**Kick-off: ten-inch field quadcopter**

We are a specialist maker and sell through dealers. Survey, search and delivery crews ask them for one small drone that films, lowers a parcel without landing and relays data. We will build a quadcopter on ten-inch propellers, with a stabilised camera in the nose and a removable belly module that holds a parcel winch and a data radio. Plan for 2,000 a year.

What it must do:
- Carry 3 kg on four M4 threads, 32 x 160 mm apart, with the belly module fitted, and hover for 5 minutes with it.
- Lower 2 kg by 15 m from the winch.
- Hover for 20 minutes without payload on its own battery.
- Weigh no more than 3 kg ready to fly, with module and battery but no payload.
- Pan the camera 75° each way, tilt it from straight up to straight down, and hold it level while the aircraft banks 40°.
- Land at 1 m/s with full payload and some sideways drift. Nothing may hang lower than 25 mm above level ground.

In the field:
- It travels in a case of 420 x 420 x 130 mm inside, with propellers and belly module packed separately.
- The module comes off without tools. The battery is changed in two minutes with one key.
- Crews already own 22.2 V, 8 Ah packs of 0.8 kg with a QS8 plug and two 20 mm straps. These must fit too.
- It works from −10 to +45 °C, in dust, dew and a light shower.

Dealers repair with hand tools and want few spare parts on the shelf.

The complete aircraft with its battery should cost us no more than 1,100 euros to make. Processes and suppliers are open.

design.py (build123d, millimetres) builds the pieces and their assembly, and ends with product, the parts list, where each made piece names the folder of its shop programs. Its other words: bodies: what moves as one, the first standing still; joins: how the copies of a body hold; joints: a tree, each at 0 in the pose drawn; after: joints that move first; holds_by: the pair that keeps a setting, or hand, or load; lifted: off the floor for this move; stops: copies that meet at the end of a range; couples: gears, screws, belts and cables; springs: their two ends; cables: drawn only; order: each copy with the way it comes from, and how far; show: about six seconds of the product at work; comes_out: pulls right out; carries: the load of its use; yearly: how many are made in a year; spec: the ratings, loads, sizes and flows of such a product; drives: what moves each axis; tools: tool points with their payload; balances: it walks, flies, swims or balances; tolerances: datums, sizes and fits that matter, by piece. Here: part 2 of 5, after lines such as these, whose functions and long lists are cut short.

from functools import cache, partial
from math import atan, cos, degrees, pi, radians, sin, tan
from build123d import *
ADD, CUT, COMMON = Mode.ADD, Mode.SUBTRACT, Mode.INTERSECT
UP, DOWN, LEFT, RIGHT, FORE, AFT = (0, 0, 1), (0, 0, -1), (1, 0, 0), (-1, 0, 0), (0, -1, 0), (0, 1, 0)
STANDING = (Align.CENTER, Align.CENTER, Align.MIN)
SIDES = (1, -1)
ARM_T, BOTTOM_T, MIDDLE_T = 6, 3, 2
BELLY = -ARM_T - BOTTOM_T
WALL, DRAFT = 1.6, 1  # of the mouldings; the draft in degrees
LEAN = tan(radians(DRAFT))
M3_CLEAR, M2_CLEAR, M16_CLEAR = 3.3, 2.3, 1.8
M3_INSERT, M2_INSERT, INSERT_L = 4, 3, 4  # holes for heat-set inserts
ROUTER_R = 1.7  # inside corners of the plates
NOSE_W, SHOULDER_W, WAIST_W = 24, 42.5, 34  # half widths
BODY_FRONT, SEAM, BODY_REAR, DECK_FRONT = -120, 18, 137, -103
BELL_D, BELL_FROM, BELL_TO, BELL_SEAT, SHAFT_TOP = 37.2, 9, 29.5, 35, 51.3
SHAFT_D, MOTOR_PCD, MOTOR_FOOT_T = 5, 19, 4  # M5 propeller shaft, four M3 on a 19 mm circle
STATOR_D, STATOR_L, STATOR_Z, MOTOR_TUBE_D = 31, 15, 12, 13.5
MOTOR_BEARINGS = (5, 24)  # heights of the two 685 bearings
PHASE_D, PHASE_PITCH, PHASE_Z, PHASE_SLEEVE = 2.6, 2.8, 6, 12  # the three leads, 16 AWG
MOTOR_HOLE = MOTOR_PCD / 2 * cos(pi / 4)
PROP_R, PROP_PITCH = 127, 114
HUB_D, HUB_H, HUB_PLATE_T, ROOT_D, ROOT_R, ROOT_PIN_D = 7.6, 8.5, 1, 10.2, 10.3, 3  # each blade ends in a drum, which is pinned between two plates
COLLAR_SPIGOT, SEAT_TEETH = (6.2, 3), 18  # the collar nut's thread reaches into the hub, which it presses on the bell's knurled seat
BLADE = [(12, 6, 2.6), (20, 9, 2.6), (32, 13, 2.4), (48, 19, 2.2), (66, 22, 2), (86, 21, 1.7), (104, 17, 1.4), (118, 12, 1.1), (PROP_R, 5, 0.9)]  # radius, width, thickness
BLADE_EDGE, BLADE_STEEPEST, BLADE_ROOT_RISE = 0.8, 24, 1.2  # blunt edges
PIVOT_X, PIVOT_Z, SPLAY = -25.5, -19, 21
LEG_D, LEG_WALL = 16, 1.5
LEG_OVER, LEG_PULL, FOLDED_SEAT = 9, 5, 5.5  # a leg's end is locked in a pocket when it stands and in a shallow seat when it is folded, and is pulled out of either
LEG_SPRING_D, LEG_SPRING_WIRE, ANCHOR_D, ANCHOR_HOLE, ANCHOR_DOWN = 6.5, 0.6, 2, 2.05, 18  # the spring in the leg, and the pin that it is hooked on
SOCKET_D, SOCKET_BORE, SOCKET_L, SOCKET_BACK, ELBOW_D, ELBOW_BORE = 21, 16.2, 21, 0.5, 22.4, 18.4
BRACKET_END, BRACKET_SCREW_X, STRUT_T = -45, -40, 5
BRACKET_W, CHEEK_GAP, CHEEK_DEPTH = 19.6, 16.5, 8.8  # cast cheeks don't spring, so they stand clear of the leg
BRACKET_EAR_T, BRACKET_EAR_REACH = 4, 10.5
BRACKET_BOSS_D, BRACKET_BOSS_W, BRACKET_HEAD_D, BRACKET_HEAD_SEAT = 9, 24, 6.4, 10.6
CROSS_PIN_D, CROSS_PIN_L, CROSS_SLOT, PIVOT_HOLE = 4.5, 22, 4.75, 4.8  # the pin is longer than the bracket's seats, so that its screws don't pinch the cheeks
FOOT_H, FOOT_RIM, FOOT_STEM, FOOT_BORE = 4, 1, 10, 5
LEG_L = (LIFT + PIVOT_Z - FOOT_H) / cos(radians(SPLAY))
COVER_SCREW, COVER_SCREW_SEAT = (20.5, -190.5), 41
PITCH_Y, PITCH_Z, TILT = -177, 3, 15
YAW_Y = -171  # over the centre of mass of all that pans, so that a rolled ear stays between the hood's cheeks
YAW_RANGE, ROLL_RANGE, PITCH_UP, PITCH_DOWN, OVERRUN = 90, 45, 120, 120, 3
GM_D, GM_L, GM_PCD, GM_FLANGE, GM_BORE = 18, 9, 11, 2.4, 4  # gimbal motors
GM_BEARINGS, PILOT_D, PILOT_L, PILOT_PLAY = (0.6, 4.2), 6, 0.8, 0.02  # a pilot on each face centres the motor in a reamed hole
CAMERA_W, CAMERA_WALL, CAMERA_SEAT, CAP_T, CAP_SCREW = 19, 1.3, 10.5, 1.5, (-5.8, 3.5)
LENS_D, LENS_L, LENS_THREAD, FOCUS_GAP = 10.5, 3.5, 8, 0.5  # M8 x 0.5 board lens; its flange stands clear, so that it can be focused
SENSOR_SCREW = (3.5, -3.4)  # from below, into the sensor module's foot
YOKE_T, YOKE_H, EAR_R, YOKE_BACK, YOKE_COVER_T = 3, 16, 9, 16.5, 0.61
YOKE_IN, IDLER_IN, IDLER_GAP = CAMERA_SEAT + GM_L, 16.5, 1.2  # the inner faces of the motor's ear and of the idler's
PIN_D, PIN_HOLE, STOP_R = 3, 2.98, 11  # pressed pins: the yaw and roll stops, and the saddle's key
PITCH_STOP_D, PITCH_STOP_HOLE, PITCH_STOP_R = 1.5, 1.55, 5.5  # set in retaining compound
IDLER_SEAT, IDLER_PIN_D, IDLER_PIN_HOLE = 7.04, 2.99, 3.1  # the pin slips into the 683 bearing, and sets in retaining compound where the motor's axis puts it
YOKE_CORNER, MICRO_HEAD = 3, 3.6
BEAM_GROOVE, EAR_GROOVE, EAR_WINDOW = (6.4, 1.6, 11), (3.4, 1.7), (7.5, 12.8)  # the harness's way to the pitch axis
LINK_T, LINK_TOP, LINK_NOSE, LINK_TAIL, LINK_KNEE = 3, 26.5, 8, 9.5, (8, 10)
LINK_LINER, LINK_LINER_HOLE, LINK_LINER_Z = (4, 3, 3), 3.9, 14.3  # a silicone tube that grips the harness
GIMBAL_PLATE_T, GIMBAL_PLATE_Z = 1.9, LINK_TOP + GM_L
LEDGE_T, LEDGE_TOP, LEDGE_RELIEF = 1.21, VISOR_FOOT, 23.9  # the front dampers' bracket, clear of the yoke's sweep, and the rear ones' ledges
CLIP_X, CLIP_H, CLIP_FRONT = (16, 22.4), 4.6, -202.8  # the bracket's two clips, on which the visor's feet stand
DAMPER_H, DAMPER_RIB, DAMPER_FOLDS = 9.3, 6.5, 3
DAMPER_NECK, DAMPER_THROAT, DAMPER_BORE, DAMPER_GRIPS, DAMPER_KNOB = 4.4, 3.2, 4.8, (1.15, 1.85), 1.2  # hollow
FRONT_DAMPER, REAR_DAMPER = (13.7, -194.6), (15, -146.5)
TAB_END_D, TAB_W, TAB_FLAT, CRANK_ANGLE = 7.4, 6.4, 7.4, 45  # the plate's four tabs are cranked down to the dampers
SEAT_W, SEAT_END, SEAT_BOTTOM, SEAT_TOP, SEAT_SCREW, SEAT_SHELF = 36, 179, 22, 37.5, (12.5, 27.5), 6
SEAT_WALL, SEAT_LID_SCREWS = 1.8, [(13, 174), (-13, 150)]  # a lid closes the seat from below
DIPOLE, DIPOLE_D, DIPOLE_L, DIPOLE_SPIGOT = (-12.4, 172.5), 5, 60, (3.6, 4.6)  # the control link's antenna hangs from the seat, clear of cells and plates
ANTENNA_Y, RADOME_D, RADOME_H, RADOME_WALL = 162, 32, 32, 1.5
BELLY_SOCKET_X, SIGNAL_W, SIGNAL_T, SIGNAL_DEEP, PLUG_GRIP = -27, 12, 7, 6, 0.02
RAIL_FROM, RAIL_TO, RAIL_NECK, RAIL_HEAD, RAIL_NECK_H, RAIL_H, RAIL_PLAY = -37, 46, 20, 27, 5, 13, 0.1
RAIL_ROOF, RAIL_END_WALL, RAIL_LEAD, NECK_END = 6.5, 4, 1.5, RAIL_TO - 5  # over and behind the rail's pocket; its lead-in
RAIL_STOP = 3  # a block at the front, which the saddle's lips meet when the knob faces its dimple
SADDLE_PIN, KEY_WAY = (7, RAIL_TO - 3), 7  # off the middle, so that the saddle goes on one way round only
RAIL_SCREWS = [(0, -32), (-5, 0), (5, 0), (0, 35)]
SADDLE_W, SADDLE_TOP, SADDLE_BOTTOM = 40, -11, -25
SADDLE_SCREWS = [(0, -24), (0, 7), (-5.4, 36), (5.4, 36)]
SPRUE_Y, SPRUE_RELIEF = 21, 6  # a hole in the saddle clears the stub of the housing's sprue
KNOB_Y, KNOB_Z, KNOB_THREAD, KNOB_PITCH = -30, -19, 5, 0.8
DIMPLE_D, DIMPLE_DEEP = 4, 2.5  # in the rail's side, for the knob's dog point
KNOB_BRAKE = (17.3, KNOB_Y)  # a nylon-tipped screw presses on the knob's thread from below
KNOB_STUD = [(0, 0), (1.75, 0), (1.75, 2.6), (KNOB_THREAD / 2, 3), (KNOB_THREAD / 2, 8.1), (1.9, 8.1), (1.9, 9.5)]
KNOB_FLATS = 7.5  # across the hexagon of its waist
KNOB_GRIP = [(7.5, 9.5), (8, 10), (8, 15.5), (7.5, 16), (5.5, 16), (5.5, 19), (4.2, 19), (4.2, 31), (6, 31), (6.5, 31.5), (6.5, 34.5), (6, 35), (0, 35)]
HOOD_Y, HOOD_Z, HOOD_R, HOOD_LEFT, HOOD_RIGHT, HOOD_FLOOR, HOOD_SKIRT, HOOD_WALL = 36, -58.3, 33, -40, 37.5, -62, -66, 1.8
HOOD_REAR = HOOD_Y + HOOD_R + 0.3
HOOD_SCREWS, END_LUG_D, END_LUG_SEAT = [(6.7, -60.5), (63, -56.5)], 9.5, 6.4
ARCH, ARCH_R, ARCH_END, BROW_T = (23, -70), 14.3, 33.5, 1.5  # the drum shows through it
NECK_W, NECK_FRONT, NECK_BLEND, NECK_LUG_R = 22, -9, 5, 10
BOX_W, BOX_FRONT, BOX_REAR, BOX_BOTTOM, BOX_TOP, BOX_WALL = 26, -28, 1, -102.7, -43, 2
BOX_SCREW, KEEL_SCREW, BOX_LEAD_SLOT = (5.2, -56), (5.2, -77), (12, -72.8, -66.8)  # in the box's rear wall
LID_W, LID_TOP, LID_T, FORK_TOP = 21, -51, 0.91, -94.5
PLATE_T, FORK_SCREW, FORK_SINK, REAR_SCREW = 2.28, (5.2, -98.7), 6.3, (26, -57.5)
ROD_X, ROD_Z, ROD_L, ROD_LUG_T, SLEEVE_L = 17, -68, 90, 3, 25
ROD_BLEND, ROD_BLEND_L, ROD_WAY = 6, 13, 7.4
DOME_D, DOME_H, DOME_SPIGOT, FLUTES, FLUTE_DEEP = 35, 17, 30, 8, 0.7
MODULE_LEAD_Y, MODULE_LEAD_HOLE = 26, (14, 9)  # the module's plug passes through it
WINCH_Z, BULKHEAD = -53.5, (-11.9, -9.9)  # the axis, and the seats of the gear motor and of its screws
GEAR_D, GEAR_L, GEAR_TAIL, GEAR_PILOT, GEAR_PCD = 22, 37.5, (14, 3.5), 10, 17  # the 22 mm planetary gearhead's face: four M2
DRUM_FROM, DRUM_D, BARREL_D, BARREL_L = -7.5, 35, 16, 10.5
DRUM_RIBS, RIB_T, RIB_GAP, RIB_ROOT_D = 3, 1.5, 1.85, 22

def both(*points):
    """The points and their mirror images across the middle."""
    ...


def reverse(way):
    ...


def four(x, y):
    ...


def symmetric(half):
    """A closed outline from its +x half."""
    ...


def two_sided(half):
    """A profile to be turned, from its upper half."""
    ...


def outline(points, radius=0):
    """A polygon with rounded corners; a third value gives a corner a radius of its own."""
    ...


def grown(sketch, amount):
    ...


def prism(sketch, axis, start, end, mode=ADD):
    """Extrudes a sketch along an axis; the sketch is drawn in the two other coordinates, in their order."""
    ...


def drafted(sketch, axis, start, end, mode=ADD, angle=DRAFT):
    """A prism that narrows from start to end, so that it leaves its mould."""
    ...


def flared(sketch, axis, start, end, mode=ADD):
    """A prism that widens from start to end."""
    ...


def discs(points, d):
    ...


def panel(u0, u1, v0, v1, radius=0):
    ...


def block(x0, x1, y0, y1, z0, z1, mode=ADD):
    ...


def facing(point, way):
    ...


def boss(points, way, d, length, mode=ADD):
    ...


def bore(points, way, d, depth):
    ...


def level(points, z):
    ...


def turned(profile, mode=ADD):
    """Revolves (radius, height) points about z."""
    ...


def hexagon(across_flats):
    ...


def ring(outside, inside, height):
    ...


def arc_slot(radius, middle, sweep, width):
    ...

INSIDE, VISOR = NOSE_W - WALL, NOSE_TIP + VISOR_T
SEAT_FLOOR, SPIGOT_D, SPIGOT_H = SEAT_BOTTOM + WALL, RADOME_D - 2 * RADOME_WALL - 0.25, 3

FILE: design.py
def make_seat_lid():
    """Carries the satellite receiver and the control link's antenna."""
    half, (spigot, length) = SEAT_W / 2 - SEAT_WALL - 0.2, DIPOLE_SPIGOT
    with BuildPart() as lid:
        prism(panel(-half, half, BODY_REAR + SEAT_WALL + 0.2, SEAT_END - SEAT_WALL - 0.2, 1), "z", SEAT_BOTTOM, SEAT_FLOOR)
        drafted(discs([DIPOLE], spigot + 3), "z", SEAT_FLOOR, SEAT_BOTTOM + length)
        bore([(*DIPOLE, SEAT_BOTTOM)], UP, spigot + 0.2, length)
        bore(level(SEAT_LID_SCREWS, SEAT_BOTTOM), UP, M2_CLEAR, WALL)
    return lid.part


def make_radome():
    r, inner, lean = RADOME_D / 2, RADOME_D / 2 - RADOME_WALL, RADOME_H * LEAN
    with BuildPart() as radome:
        turned([(inner + 0.4, 0), (r, 0), (r - lean, RADOME_H, 1), (0, RADOME_H), (0, RADOME_H - RADOME_WALL), (inner - lean, RADOME_H - RADOME_WALL, 0.5), (inner, 0.4)])
    return radome.part


def make_helix():
    """Four plated arms on a thin former, over the feed network."""
    with BuildPart() as helix:
        turned([(0, 0), (13, 0), (13, 1.6), (12, 1.6), (12, 26), (11.2, 26), (11.2, 1.6), (0, 1.6)])
        for k in range(4):
            for step in range(8):
                with Locations(Rot(0, 0, 90 * k + 20 * step) * Location((11.9, 0, 3.8 + 2.8 * step), (34, 0, 0))):
                    Box(0.9, 5.6, 1)
    return helix.part


def make_control_antenna():
    (spigot, length), r = DIPOLE_SPIGOT, DIPOLE_D / 2
    with BuildPart() as antenna:
        turned([(0, -DIPOLE_L), (r, -DIPOLE_L, 1.5), (r, 0), (spigot / 2, 0), (spigot / 2, length), (0, length)])
    return antenna.part


# ---- Legs
def leg_frame():
    return Location((PIVOT_X, 0, PIVOT_Z), (0, -SPLAY, 0))


def on_leg(across, down):
    """x and z of a point given from the cross pin, across the leg and down it."""
    p = (leg_frame() * Pos(across, 0, -down)).position
    return p.X, p.Z


LEG_DOWN = (sin(radians(SPLAY)), 0, -cos(radians(SPLAY)))
EAR_SCREWS = [(-MOTOR_HOLE, side * MOTOR_HOLE) for side in SIDES]


HEEL, TOE = on_leg(-CHEEK_DEPTH, SOCKET_L), on_leg(SOCKET_D / 2 + SOCKET_BACK + 0.3, SOCKET_L)


def bracket_cheek():
    """The side view of the two cheeks, between which the leg swings."""
    under, ear = (BRACKET_END, PIVOT_Z - CHEEK_DEPTH), -ARM_T - BRACKET_EAR_T
    with BuildSketch(mode=Mode.PRIVATE) as cheek:
        with BuildLine():
            Polyline(under, (BRACKET_END, -ARM_T), (-9, -ARM_T), (-9, ear), (-15, ear), (-20, -13), (PIVOT_X, PIVOT_Z), on_leg(0, SOCKET_L), HEEL)
            RadiusArc(HEEL, under, -19)
        make_face()
    return cheek.sketch


def bracket_strut():
    ear, outside = -ARM_T - BRACKET_EAR_T, SOCKET_D / 2
    return outline([(-5, ear), TOE, on_leg(outside - 1, SOCKET_L), on_leg(outside - 1, 11), (-9, -22, 1.5), (-9.5, ear)])


def on_socket(down, across=0):
    x, z = on_leg(across, down)
    return x, 0, z


def bracket_body():
    """The bracket's outside: socket, cheeks, and an ear under the motor that a strut braces."""
    top, pivot, half, hub = -ARM_T, on_socket(0), BRACKET_W / 2, BRACKET_BOSS_D / 2
    with BuildPart(mode=Mode.PRIVATE) as elbow:
        Sphere(ELBOW_D / 2)
        Cylinder(ELBOW_D, BRACKET_W, mode=COMMON)
        turned(two_sided([(0, BRACKET_BOSS_W / 2), (hub, BRACKET_BOSS_W / 2), (hub, half + 1.2), (hub + 1.5, half - 0.8)]))
    with BuildPart(mode=Mode.PRIVATE) as body:
        prism(bracket_cheek(), "y", -half, half)
        boss([on_socket(0, SOCKET_BACK)], LEG_DOWN, SOCKET_D, SOCKET_L)  # thicker on the outer side, where the leg bears
        boss([on_socket(0, 0.6)], reverse(LEG_DOWN), BRACKET_W - 0.2, LEG_OVER + 3)
        split(bisect_by=Plane.XY.offset(top), keep=Keep.BOTTOM)
        boss([pivot], RIGHT, SOCKET_D - 0.4, PIVOT_X - BRACKET_END)
        add(elbow.part.moved(facing(pivot, AFT)))
        prism(panel(-12, -2.9, -BRACKET_EAR_REACH, BRACKET_EAR_REACH, 3), "z", top - BRACKET_EAR_T, top)
        prism(bracket_strut(), "y", -STRUT_T / 2, STRUT_T / 2)
        for side in SIDES:
            bore([(PIVOT_X, side * BRACKET_HEAD_SEAT, PIVOT_Z)], (0, side, 0), BRACKET_HEAD_D, 3)
    return body.part


def bracket_hollow(stock=0):
    """What the leg sweeps from standing to folded, and the room in which its end turns. The socket is cast with stock in it."""
    pivot, half, reach = on_socket(0), CHEEK_GAP / 2, 2 * SOCKET_L
    with BuildPart(mode=Mode.PRIVATE) as room:
        Sphere(ELBOW_BORE / 2)
        Box(ELBOW_D, CHEEK_GAP, CHEEK_GAP, mode=COMMON)
    with BuildPart(mode=Mode.PRIVATE) as hollow:
        prism(outline([on_leg(0, 0), on_leg(0, reach), (PIVOT_X - reach, on_leg(0, reach)[1]), (PIVOT_X - reach, PIVOT_Z)]), "y", -half, half)
        prism(outline(symmetric([(half, PIVOT_Z), (half, PIVOT_Z + half, 4)])), "x", PIVOT_X - reach, PIVOT_X)
        boss([pivot], LEFT, CHEEK_GAP, FOLDED_SEAT)
        boss([pivot], LEG_DOWN, SOCKET_BORE - 2 * stock, reach)
        add(room.part.moved(Pos(*pivot)))
    return hollow.part


def make_leg_bracket():
    """Cast in aluminium, so that its thin cheeks bear a landing with drift.

    A standing leg leans on the socket's closed outer side. Its end bottoms in a pocket above the pin, whose outer wall keeps it from folding.
    """
    with BuildPart() as bracket:
        add(bracket_body())
        add(bracket_hollow(), mode=CUT)
        bore([on_socket(0)], reverse(LEG_DOWN), SOCKET_BORE, LEG_OVER)
        bore([(BRACKET_SCREW_X, 0, -ARM_T)], DOWN, 3, 8)
        bore(level(EAR_SCREWS, -ARM_T), DOWN, M3_CLEAR, BRACKET_EAR_T)
        bore([(PIVOT_X, -BRACKET_BOSS_W, PIVOT_Z)], AFT, PIVOT_HOLE, 2 * BRACKET_BOSS_W)
    return bracket.part


LEG_SLOT = (-0.3, LEG_PULL - (CROSS_SLOT - CROSS_PIN_D) / 2)  # a standing leg hangs on the pin at neither end
LOW_HOOK, HIGH_HOOK = -ANCHOR_DOWN - (ANCHOR_D + LEG_SPRING_WIRE) / 2, (CROSS_PIN_D + LEG_SPRING_WIRE) / 2  # the hooks pass round the far sides of their pins
LEG_SPRING_L = HIGH_HOOK - LOW_HOOK


def make_leg():
    with BuildPart() as leg:
        boss([(0, 0, LEG_OVER)], DOWN, LEG_D, LEG_OVER + LEG_L + 5)
        Hole(LEG_D / 2 - LEG_WALL)
        split(bisect_by=Plane(origin=(0, 0, -LEG_L), z_dir=LEG_DOWN[:2] + (-LEG_DOWN[2],)))  # cut level with the ground
        with BuildSketch(Plane.XZ):
            with Locations((0, sum(LEG_SLOT) / 2)):
                SlotCenterToCenter(LEG_SLOT[1] - LEG_SLOT[0], CROSS_SLOT, rotation=90)
        extrude(amount=LEG_D, both=True, mode=CUT)
        bore([(-LEG_D, 0, -ANCHOR_DOWN)], LEFT, ANCHOR_HOLE, 2 * LEG_D)  # square to the slot, so that the anchor goes in from the bracket's open side
    return leg.part


def make_leg_spring():
    """Hooked on the cross pin and on the anchor pin, it draws the leg into its pocket with 2.7 N, and pulls 5.4 N as the leg is drawn out."""
    return ring(LEG_SPRING_D, LEG_SPRING_D - 2 * LEG_SPRING_WIRE, LEG_SPRING_L)


def sole(depth):
    """The level plane that lies so deep under a leg's end, in the foot's coordinates."""
    return Plane(origin=(0, 0, -depth / cos(radians(SPLAY))), z_dir=LEG_DOWN[:2] + (-LEG_DOWN[2],))


def make_foot():
    with BuildPart() as foot:
        boss([(0, 0, 10)], DOWN, LEG_D, 20)
        split(bisect_by=sole(0), keep=Keep.BOTTOM)
        boss([(0, 0, FOOT_STEM)], DOWN, LEG_D - 2 * LEG_WALL - 0.1, 20)
        chamfer(foot.edges().group_by(Axis.Z)[-1], 0.8)
        split(bisect_by=sole(FOOT_RIM))
        boss([(0, 0, 0)], DOWN, 8, 10)
        split(bisect_by=sole(FOOT_H))
        bore([(0, 0, FOOT_STEM)], DOWN, FOOT_BORE, FOOT_STEM - 3)
    return foot.part


# ---- Rotors
def make_motor_base():
    with BuildPart() as base:
        with BuildSketch():
            Circle(8.25)
            for angle in (45, -45):
                SlotCenterToCenter(MOTOR_PCD, 6.4, rotation=angle)
        extrude(amount=MOTOR_FOOT_T)
        Cylinder(8.25, BELL_FROM, align=STANDING)
        Cylinder(MOTOR_TUBE_D / 2, MOTOR_BEARINGS[1] + 5, align=STANDING)
        prism(panel(-4.3, 4.3, PHASE_Z - 1.5, PHASE_Z + 1.5, 1.4), "x", -PHASE_SLEEVE, -6)  # the leads' sleeve
        Hole(4.8)
        bore([(0, 0, 0)], UP, 11, MOTOR_BEARINGS[0] + 5)
        bore([(0, 0, MOTOR_BEARINGS[1])], UP, 11, 5)
        bore(level(four(MOTOR_HOLE, MOTOR_HOLE), 0), UP, 3, MOTOR_FOOT_T + 1)
    return base.part


def stator(outside, inside, z, length, teeth, overhang):
    """Laminated teeth, each in its coil."""
    r, width = outside / 2, pi * outside / teeth
    with BuildPart() as part:
        with BuildSketch(Plane.XY.offset(z)):
            Circle(r)
            Circle(r * 0.94, mode=CUT)
            with PolarLocations(r, teeth, 180 / teeth):
                Rectangle(r / 3, width / 5, mode=CUT)
            Circle(inside / 2 + r * 0.1)
        extrude(amount=length)
        coil = outline([(inside / 2 + r * 0.05, -width * inside / outside * 0.45), (r * 0.945, -width * 0.33), (r * 0.945, width * 0.33), (inside / 2 + r * 0.05, width * inside / outside * 0.45)])
        with PolarLocations(0, teeth):
            add(Solid.extrude(coil.face().moved(Pos(0, 0, z - overhang)), (0, 0, length + 2 * overhang)))
        Hole(inside / 2)
    return part.part


def make_motor_stator():
    return stator(STATOR_D, MOTOR_TUBE_D, STATOR_Z, STATOR_L, 12, 2)


MAGNET_BACK, SHAFT_COLLAR = BELL_D / 2 - 1.1, MOTOR_BEARINGS[1] + 6


def make_motor_bell():
    r = BELL_D / 2
    with BuildPart() as bell:
        turned([(MAGNET_BACK, BELL_FROM), (r - 0.4, BELL_FROM), (r, BELL_FROM + 0.4), (r, BELL_TO, 0.8), (6, BELL_SEAT - 1.2), (6, BELL_SEAT), (SHAFT_D / 2, BELL_SEAT),
                (SHAFT_D / 2, SHAFT_COLLAR), (4.5, SHAFT_COLLAR), (5.5, BELL_SEAT - 3.2), (MAGNET_BACK, BELL_TO - 1.2)])
        with BuildSketch(Plane.XY.offset(BELL_TO - 1)):
            with PolarLocations(0, 6):
                add(outline([(8, -2), (15.8, -5.4), (15.8, 5.4), (8, 2)], 1.4))  # cooling windows
        extrude(amount=6, mode=CUT)
        with PolarLocations(0, SEAT_TEETH):
            with Locations(Location((5, 0, BELL_SEAT), (45, 0, 0))):
                Box(3, 0.5, 0.5, mode=CUT)
    return bell.part


def make_motor_magnets():
    """Fourteen arc magnets in their spacing cage."""
    with BuildPart() as magnets:
        turned([(STATOR_D / 2 + 0.25, STATOR_Z - 1), (MAGNET_BACK, STATOR_Z - 1), (MAGNET_BACK, STATOR_Z + STATOR_L), (STATOR_D / 2 + 0.25, STATOR_Z + STATOR_L)])
        with Locations((0, 0, STATOR_Z)):
            with PolarLocations(MAGNET_BACK - 1, 14):
                Box(4, 1.4, STATOR_L, align=STANDING, mode=CUT)
    return magnets.part


def make_motor_shaft():
    with BuildPart() as shaft:
        turned([(0, MOTOR_BEARINGS[0]), (SHAFT_D / 2, MOTOR_BEARINGS[0]), (SHAFT_D / 2, MOTOR_BEARINGS[1] + 5), (3.4, MOTOR_BEARINGS[1] + 5), (3.4, SHAFT_COLLAR),
                (SHAFT_D / 2, SHAFT_COLLAR), (SHAFT_D / 2, SHAFT_TOP - 0.6), (SHAFT_D / 2 - 0.6, SHAFT_TOP), (0, SHAFT_TOP)])
        bore([(0, 0, MOTOR_BEARINGS[0])], UP, 3, 7)
    return shaft.part


def make_motor_shaft_screw():
    """The screw that keeps the bell on, with its captive shim."""
    with BuildPart() as screw:
        turned([(0, -2.2), (2.8, -2.2), (2.8, -0.4), (3.4, -0.4), (3.4, 0), (1.5, 0), (1.5, 6), (0, 6)])
        prism(hexagon(2), "z", -2.2, -0.8, CUT)
    return screw.part


def make_motor_bearing():
    with BuildPart() as bearing:
        turned([(2.5, 0), (3.45, 0), (3.45, 0.3), (4.7, 0.3), (4.7, 0), (5.5, 0), (5.5, 5), (4.7, 5), (4.7, 4.7), (3.45, 4.7), (3.45, 5), (2.5, 5)])
    return bearing.part


def blade_rise(radius, width):
    """How far the leading edge stands above the hub's middle."""
    if radius == BLADE[0][0]:
        return BLADE_ROOT_RISE / 2
    return width / 2 * tan(radians(min(degrees(atan(PROP_PITCH / (2 * pi * radius))), BLADE_STEEPEST))) * 0.9


def blade_section(radius, width, thickness, hand):
    """A flat-bottomed aerofoil; hand is 1 on a propeller that turns anticlockwise."""
    rise, hump = blade_rise(radius, width), thickness - BLADE_EDGE
    place = lambda share, lift: Vector(radius, hand * width * (0.5 - share), rise * (1 - 2 * share) + lift)
    back = [place(share, BLADE_EDGE / 2 + hump * full) for share, full in ((0, 0), (0.1, 0.6), (0.3, 1), (0.6, 0.75), (1, 0))]
    corners = [back[-1], place(1, -BLADE_EDGE / 2), place(0, -BLADE_EDGE / 2), back[0]]
    return Face(Wire([Edge.make_spline(back), *[Edge.make_line(a, b) for a, b in zip(corners, corners[1:])]]))


ROOT_PINS = [(ROOT_R * cos(radians(angle)), ROOT_R * sin(radians(angle))) for angle in (0, 120, 240)]
ROOT_HALF = HUB_H / 2 - HUB_PLATE_T


def hub_plate(z):
    with BuildSketch(mode=Mode.PRIVATE) as lobes:
        with PolarLocations(ROOT_R / 2, 3):
            SlotCenterToCenter(ROOT_R, ROOT_D)
        with Locations(*ROOT_PINS):
            Circle(ROOT_PIN_D / 2, mode=CUT)
    prism(lobes.sketch, "z", z, z + HUB_PLATE_T)


def make_propeller_hub():
    """The lower plate and the tube that the nut presses on."""
    with BuildPart() as hub:
        hub_plate(-HUB_H / 2)
        Cylinder(HUB_D / 2, 2 * ROOT_HALF)
        Hole(SHAFT_D / 2 + 0.03)
        bore([(0, 0, HUB_H / 2)], DOWN, COLLAR_SPIGOT[0] + 0.1, COLLAR_SPIGOT[1] + 0.5)
    return hub.part


def make_hub_plate():
    with BuildPart() as plate:
        hub_plate(ROOT_HALF)
        Hole(COLLAR_SPIGOT[0] / 2 + 0.05)
    return plate.part


def blade(hand):
    with BuildPart() as part:
        loft([blade_section(*station, hand) for station in BLADE])
        with Locations((ROOT_R, 0)):
            Cylinder(ROOT_D / 2, 2 * ROOT_HALF)
            Hole(ROOT_PIN_D / 2)
    return part.part


def make_propeller_ccw():
    return blade(1)


def make_propeller_cw():
    return blade(-1)


# ---- Gimbal
def gimbal_screws(angle=0):
    return [(side * GM_PCD / 2 * cos(radians(angle)), side * GM_PCD / 2 * sin(radians(angle))) for side in SIDES]


def make_gimbal_motor_base():
    pilot, (low, high) = (PILOT_D - PILOT_PLAY) / 2, GM_BEARINGS
    with BuildPart() as base:
        turned([(GM_BORE / 2, -PILOT_L), (pilot - 0.2, -PILOT_L), (pilot, 0.2 - PILOT_L), (pilot, 0), (GM_D / 2 - 0.3, 0), (GM_D / 2, 0.3), (GM_D / 2, GM_FLANGE), (4.6, GM_FLANGE),
                (4.6, high + 2), (4, high + 2), (4, high), (3.6, high), (3.6, low + 2), (4, low + 2), (4, low - 0.2), (GM_BORE / 2, low - 0.2)])
        bore(level(gimbal_screws(), 0), UP, 1.6, GM_FLANGE)
    return base.part


def make_gimbal_motor_stator():
    return stator(15, 9.2, 3.2, 2.9, 9, 0.3)


def make_gimbal_motor_rotor():
    """The bell with its magnet ring and hollow shaft."""
    face, pilot, end = GM_L - GM_FLANGE, (PILOT_D - PILOT_PLAY) / 2, GM_L + PILOT_L
    with BuildPart() as rotor:
        turned([(GM_BORE / 2, GM_BEARINGS[0]), (2.5, GM_BEARINGS[0]), (2.5, 6.2), (2.9, 6.2), (2.9, face), (7.7, face), (7.7, GM_FLANGE + 0.3), (GM_D / 2, GM_FLANGE + 0.3),
                (GM_D / 2, GM_L - 0.3), (GM_D / 2 - 0.3, GM_L), (pilot, GM_L), (pilot, end - 0.2), (pilot - 0.2, end), (GM_BORE / 2, end)])
        bore(level(gimbal_screws(), GM_L), DOWN, 1.6, GM_FLANGE)
    return rotor.part


def make_gimbal_motor_bearing():
    return ring(8, 5, 2)

def make_damper():
    """A bellows of Shore A 60. On four of them the gimbal bounces at 46 Hz, under half the rotors' speed in hover, and sways 0.9 mm a g."""
    neck, throat, rib = DAMPER_NECK / 2, DAMPER_THROAT / 2, DAMPER_RIB / 2
    flange, land, crest = 0.5, 0.2, 0.45
    pitch = (DAMPER_H - 2 * flange - 0.6) / DAMPER_FOLDS
    roots = [flange + 0.3 + k * pitch for k in range(DAMPER_FOLDS + 1)]
    outside = [p for z in roots for p in ((neck, z - land), (neck, z + land), (rib, z + pitch / 2 - crest), (rib, z + pitch / 2 + crest))][:-2]
    inside = [p for z in roots[:-1] for p in ((throat, z + crest), (DAMPER_BORE / 2, z + pitch / 2 - land), (DAMPER_BORE / 2, z + pitch / 2 + land), (throat, z + pitch - crest))]
    foot, head = ([(throat, -grip - DAMPER_KNOB), (neck, -grip - DAMPER_KNOB), (neck + 0.6, 0.8 - grip - DAMPER_KNOB), (neck + 0.6, -grip), (neck, -grip), (neck, 0), (rib, 0), (rib, flange)]
                  for grip in DAMPER_GRIPS)
    with BuildPart() as damper:
        turned([*foot, *outside, *[(r, DAMPER_H - z) for r, z in reversed(head)], *reversed(inside)])
    return damper.part


def bracket_plan(reach):
    """The damper bracket from above, with its clips laid out as far as y = reach."""
    (inner, outer), (x, y) = CLIP_X, COVER_SCREW
    with BuildSketch(mode=Mode.PRIVATE) as plan:
        add(outline(symmetric([(inner, VISOR + 0.3, 0.5), (inner, reach), (outer, reach), (outer, y + 3.2, 0.8)])))
        with Locations((0, YAW_Y)):
            Circle(LEDGE_RELIEF, mode=CUT)
        with Locations(*both(FRONT_DAMPER)):
            Circle(DAMPER_NECK / 2, mode=CUT)
        with Locations(*both((outer, y))):
            SlotCenterToCenter(2 * (outer - x), M2_CLEAR, mode=CUT)
    return plan.sketch


def make_damper_bracket():
    """A thin bar behind the visor, on which the front dampers stand; its clips are bent down under the visor's feet."""
    under, foot, back = LEDGE_TOP - LEDGE_T, LEDGE_TOP - CLIP_H, CLIP_FRONT + LEDGE_T
    with BuildPart() as bracket:
        prism(outline([(YAW_Y, under), (YAW_Y, LEDGE_TOP), (CLIP_FRONT, LEDGE_TOP, 2 * LEDGE_T), (CLIP_FRONT, foot), (back, foot), (back, under, LEDGE_T)]), "x", -NOSE_W, NOSE_W)
        prism(bracket_plan(CLIP_FRONT - 1), "z", foot, LEDGE_TOP, COMMON)
    return bracket.part


TAB_Z = LEDGE_TOP + DAMPER_H
CRANK_RUN = (GIMBAL_PLATE_Z - TAB_Z) / tan(radians(CRANK_ANGLE))
CRANKS = [FRONT_DAMPER[1] + TAB_FLAT, FRONT_DAMPER[1] + TAB_FLAT + CRANK_RUN, REAR_DAMPER[1] - TAB_FLAT - CRANK_RUN, REAR_DAMPER[1] - TAB_FLAT]  # where the plate's middle plane bends


def gimbal_plan(stretch=0):
    """The plate from above; in the flat blank each tab is longer by the stretch."""
    (fx, fy), (rx, ry) = (FRONT_DAMPER[0], FRONT_DAMPER[1] - stretch), (REAR_DAMPER[0], REAR_DAMPER[1] + stretch)
    front, rear, nose = fx + 2, rx + TAB_END_D / 2 - 0.5, YAW_Y - 6.5
    with BuildSketch(mode=Mode.PRIVATE) as plan:
        add(outline(symmetric([(front - TAB_W, nose, 1), (front - TAB_W, fy + 3, 1), (fx, fy), (front, fy), (front, nose), (rear, YAW_Y - 3, 2), (rear, ry),
                               (rear - TAB_W, ry), (rear - TAB_W, YAW_Y + 4), (7.5, YAW_Y + 4), (4, YAW_Y + 6.5, 3)])))
        with Locations(*both((fx, fy), (rx, ry))):
            Circle(TAB_END_D / 2)
            Circle(DAMPER_NECK / 2, mode=CUT)
        with Locations((0, YAW_Y)):
            add(arc_slot(STOP_R, 90, 2 * (YAW_RANGE + OVERRUN) - 4, PIN_D + 0.7), mode=CUT)  # its ends stop the yaw
            Circle(PILOT_D / 2 + 0.1, mode=CUT)
            with Locations(*gimbal_screws()):
                Circle(1, mode=CUT)
    return plan.sketch


def make_gimbal_plate():
    """Stands on the dampers, with 1.3 mm of room to sway, and carries the yaw motor."""
    low, high, reach = TAB_Z + GIMBAL_PLATE_T / 2, GIMBAL_PLATE_Z + GIMBAL_PLATE_T / 2, 2 * TAB_FLAT
    with BuildPart() as plate:
        with BuildSketch(Plane.YZ):
            with BuildLine():
                FilletPolyline((CRANKS[0] - reach, low), *zip(CRANKS, (low, high, high, low)), (CRANKS[-1] + reach, low), radius=1.5 * GIMBAL_PLATE_T)
                offset(amount=GIMBAL_PLATE_T / 2)
            make_face()
        extrude(amount=NOSE_W, both=True)
        prism(gimbal_plan(), "z", TAB_Z, GIMBAL_PLATE_Z + GIMBAL_PLATE_T, COMMON)
    return plate.part


ROLL_SEAT = PITCH_Y + YOKE_BACK + GM_L - YAW_Y  # the roll motor's foot, from the yaw axis
LINK_BACK, LINK_UNDER, HEAD_SEAT, ROLL_HEAD_SEAT = ROLL_SEAT + LINK_T, LINK_TOP - LINK_T, 1.4, 1
LINK_HALF = round(STOP_R * cos(radians(ROLL_RANGE + OVERRUN)) - PIN_D / 2, 1)  # its sides stop the roll
LINK_ROLL_SCREWS = [(x, LINK_BACK, PITCH_Z + z) for x, z in gimbal_screws(90)]


def make_yaw_link():
    """A narrow arm about the yaw axis, beside which the ears rise; its knee passes under the hood's cheeks."""
    (run, rise), bottom = LINK_KNEE, PITCH_Z - LINK_TAIL
    with BuildPart() as link:
        prism(outline([(LINK_BACK, bottom), (LINK_BACK, LINK_TOP - rise, 2), (LINK_BACK - run, LINK_TOP, 2), (-LINK_NOSE, LINK_TOP), (-LINK_NOSE, LINK_UNDER),
                       (ROLL_SEAT - 5.5, LINK_UNDER, 3.5), (ROLL_SEAT, LINK_TOP - rise, 3.5), (ROLL_SEAT, bottom)]), "x", -LINK_HALF, LINK_HALF)
        bore(LINK_ROLL_SCREWS, FORE, M16_CLEAR, LINK_T)
        bore(LINK_ROLL_SCREWS, FORE, MICRO_HEAD, ROLL_HEAD_SEAT)
        bore([(0, LINK_BACK, PITCH_Z)], FORE, PILOT_D, LINK_T)
        bore([(0, LINK_BACK, LINK_LINER_Z)], FORE, LINK_LINER_HOLE, LINK_T + 1)
        bore(level(gimbal_screws(90), LINK_TOP), DOWN, M16_CLEAR, LINK_T)
        bore([(0, 0, LINK_TOP)], DOWN, PILOT_D, LINK_T)
        bore([(0, STOP_R, LINK_TOP)], DOWN, PIN_HOLE, LINK_T + 1)
    return link.part


def ear_outline(back):
    with BuildSketch(mode=Mode.PRIVATE) as ear:
        Circle(EAR_R)
        add(panel(0, back, -YOKE_H / 2, YOKE_H / 2))
        fillet(ear.vertices().filter_by_position(Axis.X, 1, EAR_R), 3)
    return ear.sketch


def make_yoke():
    """Built about the point where the roll and pitch axes cross."""
    out, idler, beam = YOKE_IN + YOKE_T, -IDLER_IN - YOKE_T, YOKE_BACK - YOKE_T
    pitch_screws = [(out, y, z) for y, z in gimbal_screws(90)]
    roll_screws = [(x, beam, z) for x, z in gimbal_screws(90)]
    ear_groove, beam_groove = EAR_GROOVE[0] / 2, BEAM_GROOVE[0] / 2
    with BuildPart() as yoke:
        prism(outline([(out, -EAR_R), (out, YOKE_BACK, YOKE_CORNER), (idler, YOKE_BACK, YOKE_CORNER), (idler, -EAR_R)]), "z", -EAR_R, EAR_R)
        prism(outline([(YOKE_IN, -EAR_R - 1), (YOKE_IN, beam, YOKE_CORNER), (-IDLER_IN, beam, YOKE_CORNER), (-IDLER_IN, -EAR_R - 1)]), "z", -EAR_R, EAR_R, CUT)
        prism(ear_outline(YOKE_BACK), "x", idler, out, COMMON)
        bore(pitch_screws, RIGHT, M16_CLEAR, YOKE_T)
        bore(pitch_screws, RIGHT, MICRO_HEAD, HEAD_SEAT)
        bore(roll_screws, AFT, M16_CLEAR, YOKE_T)
        bore(roll_screws, AFT, MICRO_HEAD, ROLL_HEAD_SEAT)
        prism(panel(0, EAR_WINDOW[1], -ear_groove, ear_groove, 1.6), "x", out - EAR_GROOVE[1], out, CUT)
        prism(panel(*EAR_WINDOW, -ear_groove, ear_groove, 1.6), "x", YOKE_IN - YOKE_CORNER, out, CUT)
        prism(panel(-beam_groove, BEAM_GROOVE[2] + beam_groove, -beam_groove, beam_groove, beam_groove - 0.01), "y", beam, beam + BEAM_GROOVE[1], CUT)
        bore([(out, 0, 0)], RIGHT, PILOT_D, YOKE_T)
        bore([(0, beam, 0)], AFT, PILOT_D, YOKE_T)
        bore([(-STOP_R, beam, 0)], AFT, PIN_HOLE, YOKE_T)
        bore([(idler, 0, 0)], LEFT, IDLER_PIN_HOLE, YOKE_T)
        bore([(idler, PITCH_STOP_R, 0)], LEFT, PITCH_STOP_HOLE, YOKE_T)
    return yoke.part


def make_yoke_cover():
    with BuildPart() as cover:
        with BuildSketch():
            add(grown(ear_outline(YOKE_BACK - 3), -0.2))
        extrude(amount=YOKE_COVER_T)
    return cover.part


CAMERA_HALF, CAMERA_ROOM, CAMERA_CORNER = CAMERA_W / 2, CAMERA_W / 2 - CAMERA_WALL, 3.3
CAP_SCREWS = [(CAP_SCREW[0], CAMERA_HALF, side * CAP_SCREW[1]) for side in SIDES]
SENSOR_SCREWS = level(both(SENSOR_SCREW), -CAMERA_HALF)


def square(half, radius):
    return panel(-half, half, -half, half, radius)


def make_camera_housing():
    with BuildPart() as housing:
        prism(square(CAMERA_HALF, 3), "x", CAP_T - CAMERA_HALF, CAMERA_HALF)
        boss([(CAMERA_HALF, 0, 0)], LEFT, GM_D - 1, CAMERA_SEAT - CAMERA_HALF)
        prism(square(CAMERA_ROOM, CAMERA_CORNER), "x", -CAMERA_HALF, CAMERA_SEAT - 2, CUT)
        bore([(0, -CAMERA_HALF, 0)], AFT, LENS_THREAD + 0.5, 2)
        bore([(CAMERA_SEAT, y, z) for y, z in gimbal_screws(90)], RIGHT, M16_CLEAR, 2)
        bore([(CAMERA_SEAT, 0, 0)], RIGHT, PILOT_D, 2)
        bore(SENSOR_SCREWS, UP, M16_CLEAR, 2)
        bore(CAP_SCREWS, FORE, M16_CLEAR, 2)
    return housing.part


BARREL_END, CAP_SPIGOT, CAP_LUG, CAP_BORE, IDLER_W, PITCH_GROOVE = IDLER_GAP - IDLER_IN, 0.8, 4.2, (5.5, 6.5), 3, 2.2


def make_camera_cap():
    """Closes the camera, and carries the idler bearing in a barrel as thick as the pitch motor. To free the camera, the warmed pin is pushed on into the barrel."""
    face, fit = CAP_T - CAMERA_HALF, CAMERA_ROOM - 0.05
    with BuildPart() as cap:
        prism(square(CAMERA_HALF, 3), "x", -CAMERA_HALF, face)
        prism(square(fit, CAMERA_CORNER), "x", face, face + CAP_SPIGOT)
        prism(outline([(3, -fit, 1), (fit, -fit), (fit, fit), (3, fit, 1)], CAMERA_CORNER), "x", face, face + CAP_LUG)
        boss([(-CAMERA_HALF, 0, 0)], RIGHT, GM_D, -CAMERA_HALF - BARREL_END)
        bore([(BARREL_END, 0, 0)], LEFT, IDLER_SEAT, IDLER_W)
        bore([(BARREL_END, 0, 0)], LEFT, *CAP_BORE)
        sweep = PITCH_UP + PITCH_DOWN + 2 * OVERRUN - 5
        prism(arc_slot(PITCH_STOP_R, (PITCH_UP - PITCH_DOWN) / 2, sweep, PITCH_STOP_D + 0.5), "x", BARREL_END, BARREL_END + PITCH_GROOVE, CUT)  # its ends stop the pitch
        bore([(x, fit, z) for x, _, z in CAP_SCREWS], FORE, 1.6, fit - 3)
    return cap.part


def make_sensor_module():
    """Image sensor and inertial sensor on one board, behind the lens holder, whose foot is screwed to the housing's floor."""
    with BuildPart() as module:
        prism(square(5.5, 1.5), "y", -CAMERA_ROOM, -2)
        block(-5.5, 5.5, SENSOR_SCREW[1] - 1.4, -2, -CAMERA_ROOM, -4)
        prism(square(6.8, 1), "y", -2, -1)
        prism(square(1.5, 0), "y", -1, -0.1)
        bore([(0, -CAMERA_ROOM, 0)], AFT, LENS_THREAD, 5.5)
        bore(level(both(SENSOR_SCREW), -CAMERA_ROOM), UP, 1.6, 3.5)
    return module.part


def make_lens():
    with BuildPart() as lens:
        turned([(2.2, -6), (LENS_THREAD / 2, -6), (LENS_THREAD / 2, 0), (LENS_D / 2, 0), (LENS_D / 2, LENS_L - 0.5), (LENS_D / 2 - 0.5, LENS_L), (3.8, LENS_L), (3.8, LENS_L - 1), (3.2, LENS_L - 1), (2.2, 0)])
    return lens.part


def make_lens_glass():
    with BuildPart() as glass:
        with BuildSketch(Plane.XZ):
            with BuildLine():
                Polyline((0, 1.3), (0, 0), (3.8, 0), (3.8, 0.5))
                RadiusArc((3.8, 0.5), (0, 1.3), -9.5)
            make_face()
        revolve(axis=Axis.Z)
    return glass.part


# ---- Belly module
def make_rail():
    neck, head, step, bottom, front = RAIL_NECK / 2, RAIL_HEAD / 2, BELLY - RAIL_NECK_H, BELLY - RAIL_H, RAIL_FROM - RAIL_STOP
    wide, wall, key = head - 3, RAIL_TO - RAIL_END_WALL, head - 3 - KEY_WAY
    with BuildPart() as rail:
        block(-head, head, front, RAIL_TO, bottom, step)
        chamfer(rail.faces().sort_by(Axis.Y)[-1].edges(), RAIL_LEAD)
        prism(outline(symmetric([(head, front), (head, RAIL_FROM), (neck, RAIL_FROM, ROUTER_R), (neck, NECK_END - 4), (neck - 2, NECK_END)])), "z", step, BELLY)
        pocket = [(4, RAIL_FROM + 1), (4, KNOB_Y + 5, 2), (wide, KNOB_Y + 5), (wide, RAIL_TO + 5), (key, RAIL_TO + 5), (key, wall, 1), (-wide, wall),
                  (-wide, KNOB_Y + 5), (-4, KNOB_Y + 5, 2), (-4, RAIL_FROM + 1)]  # narrow behind the dimple, open for the saddle's pin
        prism(outline(pocket, 3.4), "z", bottom, BELLY - RAIL_ROOF, CUT)
        bore([(head, KNOB_Y, KNOB_Z)], RIGHT, DIMPLE_D, DIMPLE_DEEP)
        bore(level(RAIL_SCREWS, BELLY), DOWN, 3, RAIL_H)
    return rail.part


SLOT_TOP, SLOT_FLOOR = BELLY - RAIL_NECK_H, BELLY - RAIL_H - 2 * RAIL_PLAY


def make_saddle():
    neck, head = RAIL_NECK / 2 + 0.3, RAIL_HEAD / 2 + RAIL_PLAY
    with BuildPart() as saddle:
        prism(panel(-SADDLE_W / 2, SADDLE_W / 2, RAIL_FROM, RAIL_TO, 1.5), "z", SADDLE_BOTTOM, SADDLE_TOP)
        prism(outline(symmetric([(neck, SADDLE_TOP), (neck, SLOT_TOP), (head, SLOT_TOP), (head, SLOT_FLOOR)])), "y", RAIL_FROM, RAIL_TO, CUT)
        prism(outline(symmetric([(neck + RAIL_LEAD, RAIL_FROM), (neck, RAIL_FROM + RAIL_LEAD)])), "z", SLOT_TOP, SADDLE_TOP, CUT)  # the lips' lead-in
        with Locations(*level(SADDLE_SCREWS, SLOT_FLOOR)):
            CounterSinkHole(M3_CLEAR / 2, 3.4, 4, counter_sink_angle=90)
        bore([(SADDLE_W / 2, KNOB_Y, KNOB_Z)], RIGHT, KNOB_THREAD, 7)
        bore([(*SADDLE_PIN, SADDLE_BOTTOM)], UP, PIN_HOLE, SLOT_FLOOR - SADDLE_BOTTOM)
        bore([(0, SPRUE_Y, SADDLE_BOTTOM)], UP, SPRUE_RELIEF, SLOT_FLOOR - SADDLE_BOTTOM)
        bore([(*KNOB_BRAKE, SADDLE_BOTTOM)], UP, 3, KNOB_Z - SADDLE_BOTTOM)
    return saddle.part


def make_clamp_knob():
    """Its dog point bears on the floor of the rail's dimple, and so also bolts the saddle against sliding."""
    with BuildPart() as knob:
        turned(KNOB_STUD + KNOB_GRIP)
        (_, start), (_, end) = KNOB_GRIP[6:8]
        with PolarLocations(KNOB_FLATS / 2, 6):
            block(0, 2, -5, 5, start, end, CUT)
    return knob.part


def hood_section(inset=0, floor=HOOD_FLOOR):
    r = HOOD_R - inset
    reach = r / cos(radians(DRAFT)) + (HOOD_Z - floor) * LEAN
    with BuildSketch(mode=Mode.PRIVATE) as section:
        with BuildLine():
            arc = CenterArc((HOOD_Y, HOOD_Z), r, DRAFT, 180 - 2 * DRAFT)
            Polyline(arc @ 1, (HOOD_Y - reach, floor), (HOOD_Y + reach, floor), arc @ 0)
        make_face()
    return section.sketch


HOOD_FRONT, HOOD_UNDER, NECK_ROOF = HOOD_Y - HOOD_R, HOOD_SKIRT - 9, SADDLE_BOTTOM - HOOD_WALL
NECK_FACE = Plane(origin=(0, BOX_REAR, HOOD_SKIRT), z_dir=(0, 1, LEAN))  # the box is bolted to it
NECK_INSIDE, NUT_SEAT, NUT_TRAP = HOOD_FRONT + 0.6, HOOD_FRONT + 0.2, 5.8
ROD_FRONT = HOOD_REAR - ROD_L - ROD_LUG_T
GEAR_SCREWS = [(HOOD_Y + y, WINCH_Z + z) for y, z in four(*[GEAR_PCD / 2 * cos(pi / 4)] * 2)]


def neck_blends():
    """The fillets between the neck's sides and the hood."""
    half, r = NECK_W / 2 + 0.3, NECK_BLEND
    start = Plane((0, HOOD_Y, HOOD_Z), x_dir=LEFT, z_dir=DOWN).rotated((-DRAFT, 0, 0))
    with BuildSketch(start, mode=Mode.PRIVATE) as section:
        for side in SIDES:
            add(panel(side * (half - 1), side * (half + r), HOOD_R - 1, HOOD_R + r))
            with Locations((side * (half + r), HOOD_R + r)):
                Circle(r + 0.4, mode=CUT)
    with BuildPart(mode=Mode.PRIVATE) as blends:
        revolve(section.sketch, Axis(start.origin, RIGHT), 80)
        extrude(section.sketch, HOOD_Z - HOOD_UNDER, dir=start.z_dir)
    return blends.part


def neck_pockets():
    """They core out the neck's nose and its lug, under the saddle."""
    half, y = NECK_W / 2 - HOOD_WALL, SADDLE_SCREWS[0][1]
    with BuildPart(mode=Mode.PRIVATE) as pockets:
        for way in SIDES:
            drafted(panel(-2.4, 2.4, y + way * 3.6, y + way * NECK_LUG_R), "z", SADDLE_BOTTOM, SADDLE_BOTTOM - NECK_LUG_R)
        boss([(-half, y, SADDLE_BOTTOM)], LEFT, 2 * (NECK_LUG_R - HOOD_WALL), 2 * half, COMMON)
        bore(level(SADDLE_SCREWS[:1], SADDLE_BOTTOM), DOWN, M3_INSERT, NECK_LUG_R)
        boss(level(SADDLE_SCREWS[:1], SADDLE_BOTTOM), DOWN, M3_INSERT, NECK_LUG_R - HOOD_WALL)
        drafted(panel(-half, half, NECK_FRONT + HOOD_WALL, BOX_REAR + 0.4, 1), "z", SADDLE_BOTTOM, BOX_TOP + 2.2)
    return pockets.part


def neck_nose():
    """Reaches forward over the box, with a disc for the saddle's front screw."""
    half = NECK_W / 2
    with BuildPart(mode=Mode.PRIVATE) as lug:
        turned(two_sided([(0, 5.3), (6, 5, 0.5), (6, 4.3), (NECK_LUG_R, 4.1, 1.5)]))
    with BuildPart(mode=Mode.PRIVATE) as nose:
        drafted(outline(symmetric([(half, NECK_FRONT, 2.5), (half, BOX_REAR + 1)])), "z", SADDLE_BOTTOM, BOX_TOP + 0.2)
        drafted(panel(1 - half, half - 1, NECK_FRONT - 9, NECK_FRONT + 3, 2), "z", SADDLE_BOTTOM, SADDLE_BOTTOM - 2.4)
        add(lug.part.moved(facing((*SADDLE_SCREWS[0], SADDLE_BOTTOM), LEFT)))
        split(bisect_by=Plane.XY.offset(SADDLE_BOTTOM), keep=Keep.BOTTOM)
    return nose.part


def under_hood():
    """Below the rim, whose front is a skirt, with the arch and a notch for the far tie rod."""
    skirt, (_, z) = HOOD_FRONT + 8, ARCH
    with BuildPart(mode=Mode.PRIVATE) as room:
        prism(discs([ARCH], 2 * ARCH_R), "y", BOX_REAR - 2, HOOD_FRONT + 3)
        drafted(panel(0, ARCH_END, BOX_REAR - 3, HOOD_FRONT + 4), "z", HOOD_SKIRT, z + ARCH_R + 1, COMMON)
        prism(discs([(-ROD_X, ROD_Z)], ROD_WAY), "y", BOX_REAR - 2, HOOD_FRONT + 3)
        prism(outline([(-50, HOOD_UNDER), (-50, HOOD_SKIRT), (skirt, HOOD_SKIRT), (skirt + 2, HOOD_FLOOR), (HOOD_REAR + 20, HOOD_FLOOR), (HOOD_REAR + 20, HOOD_UNDER)]), "x", HOOD_LEFT - 20, HOOD_RIGHT + 20)
    return room.part


def hood_bays():
    """The gear motor's bay and the drum's, with the bulkhead between them; the neck is hollow above the drum."""
    neck, thick = NECK_W / 2 - HOOD_WALL, HOOD_RIGHT - INSERT_L + 0.1
    with BuildPart(mode=Mode.PRIVATE) as bays:
        flared(panel(HOOD_LEFT + HOOD_WALL + 0.5, BULKHEAD[0] - 0.7, 0, HOOD_REAR), "z", NECK_ROOF, HOOD_UNDER)
        flared(panel(-neck, HOOD_RIGHT + 1, 0, HOOD_REAR), "z", NECK_ROOF, HOOD_UNDER)
        prism(hood_section(HOOD_WALL, HOOD_UNDER), "x", HOOD_LEFT, HOOD_RIGHT + 2, COMMON)
        flared(panel(-neck, neck, NECK_INSIDE, RAIL_TO - HOOD_WALL), "z", NECK_ROOF, HOOD_UNDER)
        for (y, _), wall, floor in zip(HOOD_SCREWS, (0, HOOD_REAR), (HOOD_SKIRT, HOOD_FLOOR)):  # ribs for the inserts
            flared(panel(thick, HOOD_RIGHT + 3, wall, y + (3.8 if y > wall else -3.8)), "z", floor, NECK_ROOF, CUT)
        for x, _ in both(REAR_SCREW):
            flared(panel(x - 3.8, x + 3.8, HOOD_REAR - INSERT_L, HOOD_REAR), "z", HOOD_FLOOR, NECK_ROOF, CUT)
        for screws, d in ((SADDLE_SCREWS[1:2], 7.8), (SADDLE_SCREWS[2:], 8.6)):
            flared(discs(screws, d), "z", SADDLE_BOTTOM - INSERT_L - 2.2, SADDLE_BOTTOM, CUT)
        for x, z in both(BOX_SCREW):  # seats for the box's nuts
            prism(outline([(x - 3.4, NECK_ROOF), (x - 3.4, z - 3.4, 3), (x + 3.4, z - 3.4, 3), (x + 3.4, NECK_ROOF)]), "y", 0, NUT_SEAT, CUT)
        near, far = BOX_SCREW[0] - NUT_TRAP / 2, BOX_SCREW[0] + NUT_TRAP / 2
        for x0, x1 in ((-far - 2, -far), (-near, near), (far, far + 2)):  # ribs keep those nuts from turning
            flared(panel(x0, x1, 0, NUT_SEAT + 1.8), "z", BOX_SCREW[1] - 3.4, NECK_ROOF, CUT)
    return bays.part


def hood_bores(side):
    """From either end: the end's face and holes, and a seat on the bulkhead."""
    end, seat = (HOOD_RIGHT, BULKHEAD[1]) if side > 0 else (HOOD_LEFT, BULKHEAD[0])
    inward = (-side, 0, 0)
    with BuildPart(mode=Mode.PRIVATE) as bores:
        block(end, end + side * 20, -10, HOOD_REAR + 3, HOOD_UNDER, SADDLE_BOTTOM + 3)
        boss([(end, HOOD_Y, WINCH_Z)], inward, GEAR_D + 0.6, abs(end - seat))
        if side > 0:
            boss([(end, y, z) for y, z in HOOD_SCREWS], inward, M3_INSERT, INSERT_L + 1)
        else:
            boss([(end, HOOD_Y, WINCH_Z)], inward, DOME_SPIGOT, HOOD_WALL + 1)
            boss([(seat, HOOD_Y, WINCH_Z)], inward, GEAR_PILOT + 0.1, BULKHEAD[1] - seat)
            boss([(seat, y, z) for y, z in GEAR_SCREWS], inward, M2_CLEAR, BULKHEAD[1] - seat)
    return bores.part


def hood_pins(way):
    """The holes in the hood's front (way -1) or rear wall."""
    with BuildPart(mode=Mode.PRIVATE) as pins:
        if way > 0:
            boss([(x, HOOD_REAR + 20, z) for x, z in both(REAR_SCREW)], FORE, M3_INSERT, 21 + INSERT_L)
        else:
            boss([(x, BOX_FRONT - 25, z) for x, z in both(BOX_SCREW)], AFT, M3_CLEAR, NECK_INSIDE + 25 - BOX_FRONT)
            boss([(HOOD_LEFT + 7, BOX_FRONT - 25, WINCH_Z - 0.5)], AFT, 2.5, HOOD_FRONT + 28 - BOX_FRONT)
    return pins.part


def make_module_housing():
    """The winch's hood, open downward, and the neck by which it hangs."""
    half = NECK_W / 2
    with BuildPart() as housing:
        prism(hood_section(0, HOOD_SKIRT), "x", HOOD_LEFT, HOOD_RIGHT)
        flared(panel(-half, half, BOX_REAR - 2, RAIL_TO), "z", SADDLE_BOTTOM, HOOD_SKIRT)
        add(neck_blends())
        split(bisect_by=NECK_FACE, keep=Keep.TOP)
        add(neck_nose())
        split(bisect_by=Plane.XY.offset(SADDLE_BOTTOM), keep=Keep.BOTTOM)
        flared(panel(22, HOOD_RIGHT + 1, 46, 48.4), "z", SADDLE_BOTTOM, SADDLE_BOTTOM - 3.5)  # rib up to the end plate
        with BuildPart(mode=Mode.PRIVATE) as brow:
            prism(discs([ARCH], 2 * (ARCH_R + BROW_T)), "y", BOX_REAR, HOOD_FRONT + 1)
            drafted(panel(half, ARCH_END - 0.5, BOX_REAR + 0.2, HOOD_FRONT + 2), "z", HOOD_SKIRT, WINCH_Z, COMMON)
        add(brow.part)
        for x, z in both(REAR_SCREW):  # pads for the rear plate
            block(x - 3.8, x + 3.8, HOOD_REAR - 1.5, HOOD_REAR, HOOD_FLOOR, z + 3.8)
        add(under_hood(), mode=CUT)
        boss([(HOOD_LEFT, HOOD_Y, WINCH_Z)], LEFT, DOME_D, HOOD_WALL + 1)  # the dome's seat
        add(hood_bays(), mode=CUT)
        add(neck_pockets(), mode=CUT)
        for side in SIDES:
            add(hood_bores(side), mode=CUT)
            add(hood_pins(side), mode=CUT)
        bore(level(SADDLE_SCREWS[1:], SADDLE_BOTTOM), DOWN, M3_INSERT, INSERT_L + 2.2)
        with BuildSketch(mode=Mode.PRIVATE) as lead_hole:
            with Locations((BELLY_SOCKET_X, MODULE_LEAD_Y)):
                RectangleRounded(*MODULE_LEAD_HOLE, 2)
        drafted(lead_hole.sketch, "z", SADDLE_BOTTOM, SADDLE_BOTTOM - 8, CUT)
    return housing.part


def lid_outline(gap=0):
    half = LID_W / 2 + gap
    return panel(-half, half, FORK_SCREW[1] - 2.8 - gap, LID_TOP + gap, 0.8)


def rod_lug(side):
    """A tie rod's lug, which blends into the box's side above and below."""
    wall, height, rear = BOX_W / 2, ROD_BLEND + 3.4, ROD_FRONT + ROD_BLEND_L
    with BuildPart(mode=Mode.PRIVATE) as lug:
        drafted(panel(side * (wall - 1), side * (ROD_X - 0.8), ROD_Z - height, ROD_Z + height), "y", ROD_FRONT, rear)
        flared(discs([(side * (wall + ROD_BLEND - 0.4), ROD_Z + way * height) for way in SIDES], 2 * ROD_BLEND), "y", ROD_FRONT, rear, CUT)
        prism(discs([(side * ROD_X, ROD_Z)], ROD_WAY + 1), "y", ROD_FRONT, ROD_FRONT + ROD_LUG_T)
        bore([(side * ROD_X, ROD_FRONT, ROD_Z)], AFT, M3_CLEAR, ROD_LUG_T)
        flared(discs([(side * ROD_X, ROD_Z)], ROD_WAY - 0.6), "y", ROD_FRONT + ROD_LUG_T, rear, CUT)
    return lug.part


BOX_INSIDE, BOX_BACK = LID_W / 2 + 0.3, BOX_REAR - BOX_WALL


def box_room():
    """Behind the lid, with the lid's recess and the holes in the front."""
    seat = BOX_FRONT + LID_T
    with BuildPart(mode=Mode.PRIVATE) as room:
        prism(lid_outline(0.3), "y", BOX_FRONT, seat)
        drafted(panel(-BOX_INSIDE, BOX_INSIDE, FORK_TOP + 0.5, LID_TOP - 1, 1), "y", seat, BOX_BACK)
        boss([(x, seat, z) for x, z in both(FORK_SCREW)], AFT, M3_INSERT, INSERT_L)
        boss([(x, BOX_FRONT, BOX_TOP - 3.6) for x, _ in both(FORK_SCREW)], AFT, 2.5, BOX_WALL)
    return room.part


def throat_room():
    """Over the box's top, ahead of the neck."""
    half = NECK_W / 2 - 0.1
    with BuildPart(mode=Mode.PRIVATE) as room:
        drafted(panel(-half, half, BOX_TOP - 1, BOX_TOP + 5.8), "y", ROD_FRONT, NECK_FRONT - 0.2)
    return room.part


def box_throat():
    """The fillet that leads from the box's top up to the neck."""
    rear = NECK_FRONT - 0.2
    with BuildPart(mode=Mode.PRIVATE) as throat:
        prism(outline([(ROD_FRONT, BOX_TOP - 1), (ROD_FRONT, BOX_TOP), (rear - 2.6, BOX_TOP + 0.5, 4), (rear - 0.8, BOX_TOP + 6), (rear, BOX_TOP + 6), (rear, BOX_TOP - 1)]), "x", -NECK_W, NECK_W)
        add(throat_room(), mode=COMMON)
    return throat.part


def box_pockets():
    """Top and foot are cored from behind."""
    half = BOX_INSIDE - 0.3
    with BuildPart(mode=Mode.PRIVATE) as pockets:
        drafted(panel(-half, half, LID_TOP + 0.8, BOX_TOP - 1.8, 1), "y", BOX_REAR, BOX_FRONT + BOX_WALL)
        drafted(panel(-half, half, BOX_BOTTOM + 1.8, FORK_TOP - 1.3, 1), "y", BOX_REAR, BOX_FRONT + LID_T + INSERT_L)
    return pockets.part


def make_module_box():
    """Holds the winch's controller and the data radio, and carries keel block and tie rods."""
    half, (slot, low, high) = BOX_W / 2, BOX_LEAD_SLOT
    section = panel(-half, half, BOX_BOTTOM, BOX_TOP, 0.6)
    with BuildPart() as box:
        drafted(section, "y", ROD_FRONT, BOX_FRONT)
        drafted(section, "y", ROD_FRONT, BOX_REAR)
        split(bisect_by=NECK_FACE, keep=Keep.BOTTOM)
        add(box_throat())
        for side in SIDES:
            add(rod_lug(side))
        add(box_room(), mode=CUT)
        add(box_pockets(), mode=CUT)
        bore([(x, BOX_BACK, z) for x, z in both(BOX_SCREW, KEEL_SCREW)], AFT, M3_CLEAR, BOX_WALL)
        prism(panel(-slot / 2, slot / 2, low, high, 2), "y", BOX_BACK, BOX_REAR, CUT)
    return box.part


def dome_room():
    inner = DOME_SPIGOT / 2 - 1.5
    with BuildPart(mode=Mode.PRIVATE) as room:
        turned([(0, -WALL), (inner, -WALL), (inner - 0.2, 7.5, 6), (8.4, DOME_H - 3.6, 6), (3.5, DOME_H - 1.9), (0, DOME_H - 1.9)])
    return room.part


def make_module_dome():
    """Covers the gear motor's brake and encoder."""
    r = DOME_D / 2
    with BuildSketch(Plane.XZ, mode=Mode.PRIVATE) as skin:
        with BuildLine():
            RadiusArc((4, DOME_H), (r, 0.8), 17.5)
            Polyline((r, 0.8), (r, 0), (0, 0), (0, DOME_H), (4, DOME_H))
        make_face()
    with BuildSketch(Plane.XZ, mode=Mode.PRIVATE) as flute:
        with BuildLine():
            RadiusArc((5.5, DOME_H - 0.3 - FLUTE_DEEP), (r - 0.2 - FLUTE_DEEP, 2.5), 17.5 - FLUTE_DEEP)
            Polyline((r - 0.2 - FLUTE_DEEP, 2.5), (r, 2.5), (r, DOME_H), (5.5, DOME_H), (5.5, DOME_H - 0.3 - FLUTE_DEEP))
        make_face()
    with BuildPart() as dome:
        revolve(skin.sketch, Axis.Z)
        boss([(0, 0, 0)], DOWN, DOME_SPIGOT - 0.2, WALL)
        add(dome_room(), mode=CUT)
        with PolarLocations(0, FLUTES):
            add(Solid.revolve(flute.sketch.face(), 12, Axis.Z), mode=CUT)
    return dome.part


# ---- Winch
RIBBED_L = DRUM_RIBS * (RIB_T + RIB_GAP) - RIB_GAP
DRUM_L = RIB_T + BARREL_L + RIBBED_L

RIB_GROOVES = [2 * RIB_T + BARREL_L + k * (RIB_T + RIB_GAP) for k in range(DRUM_RIBS - 1)]
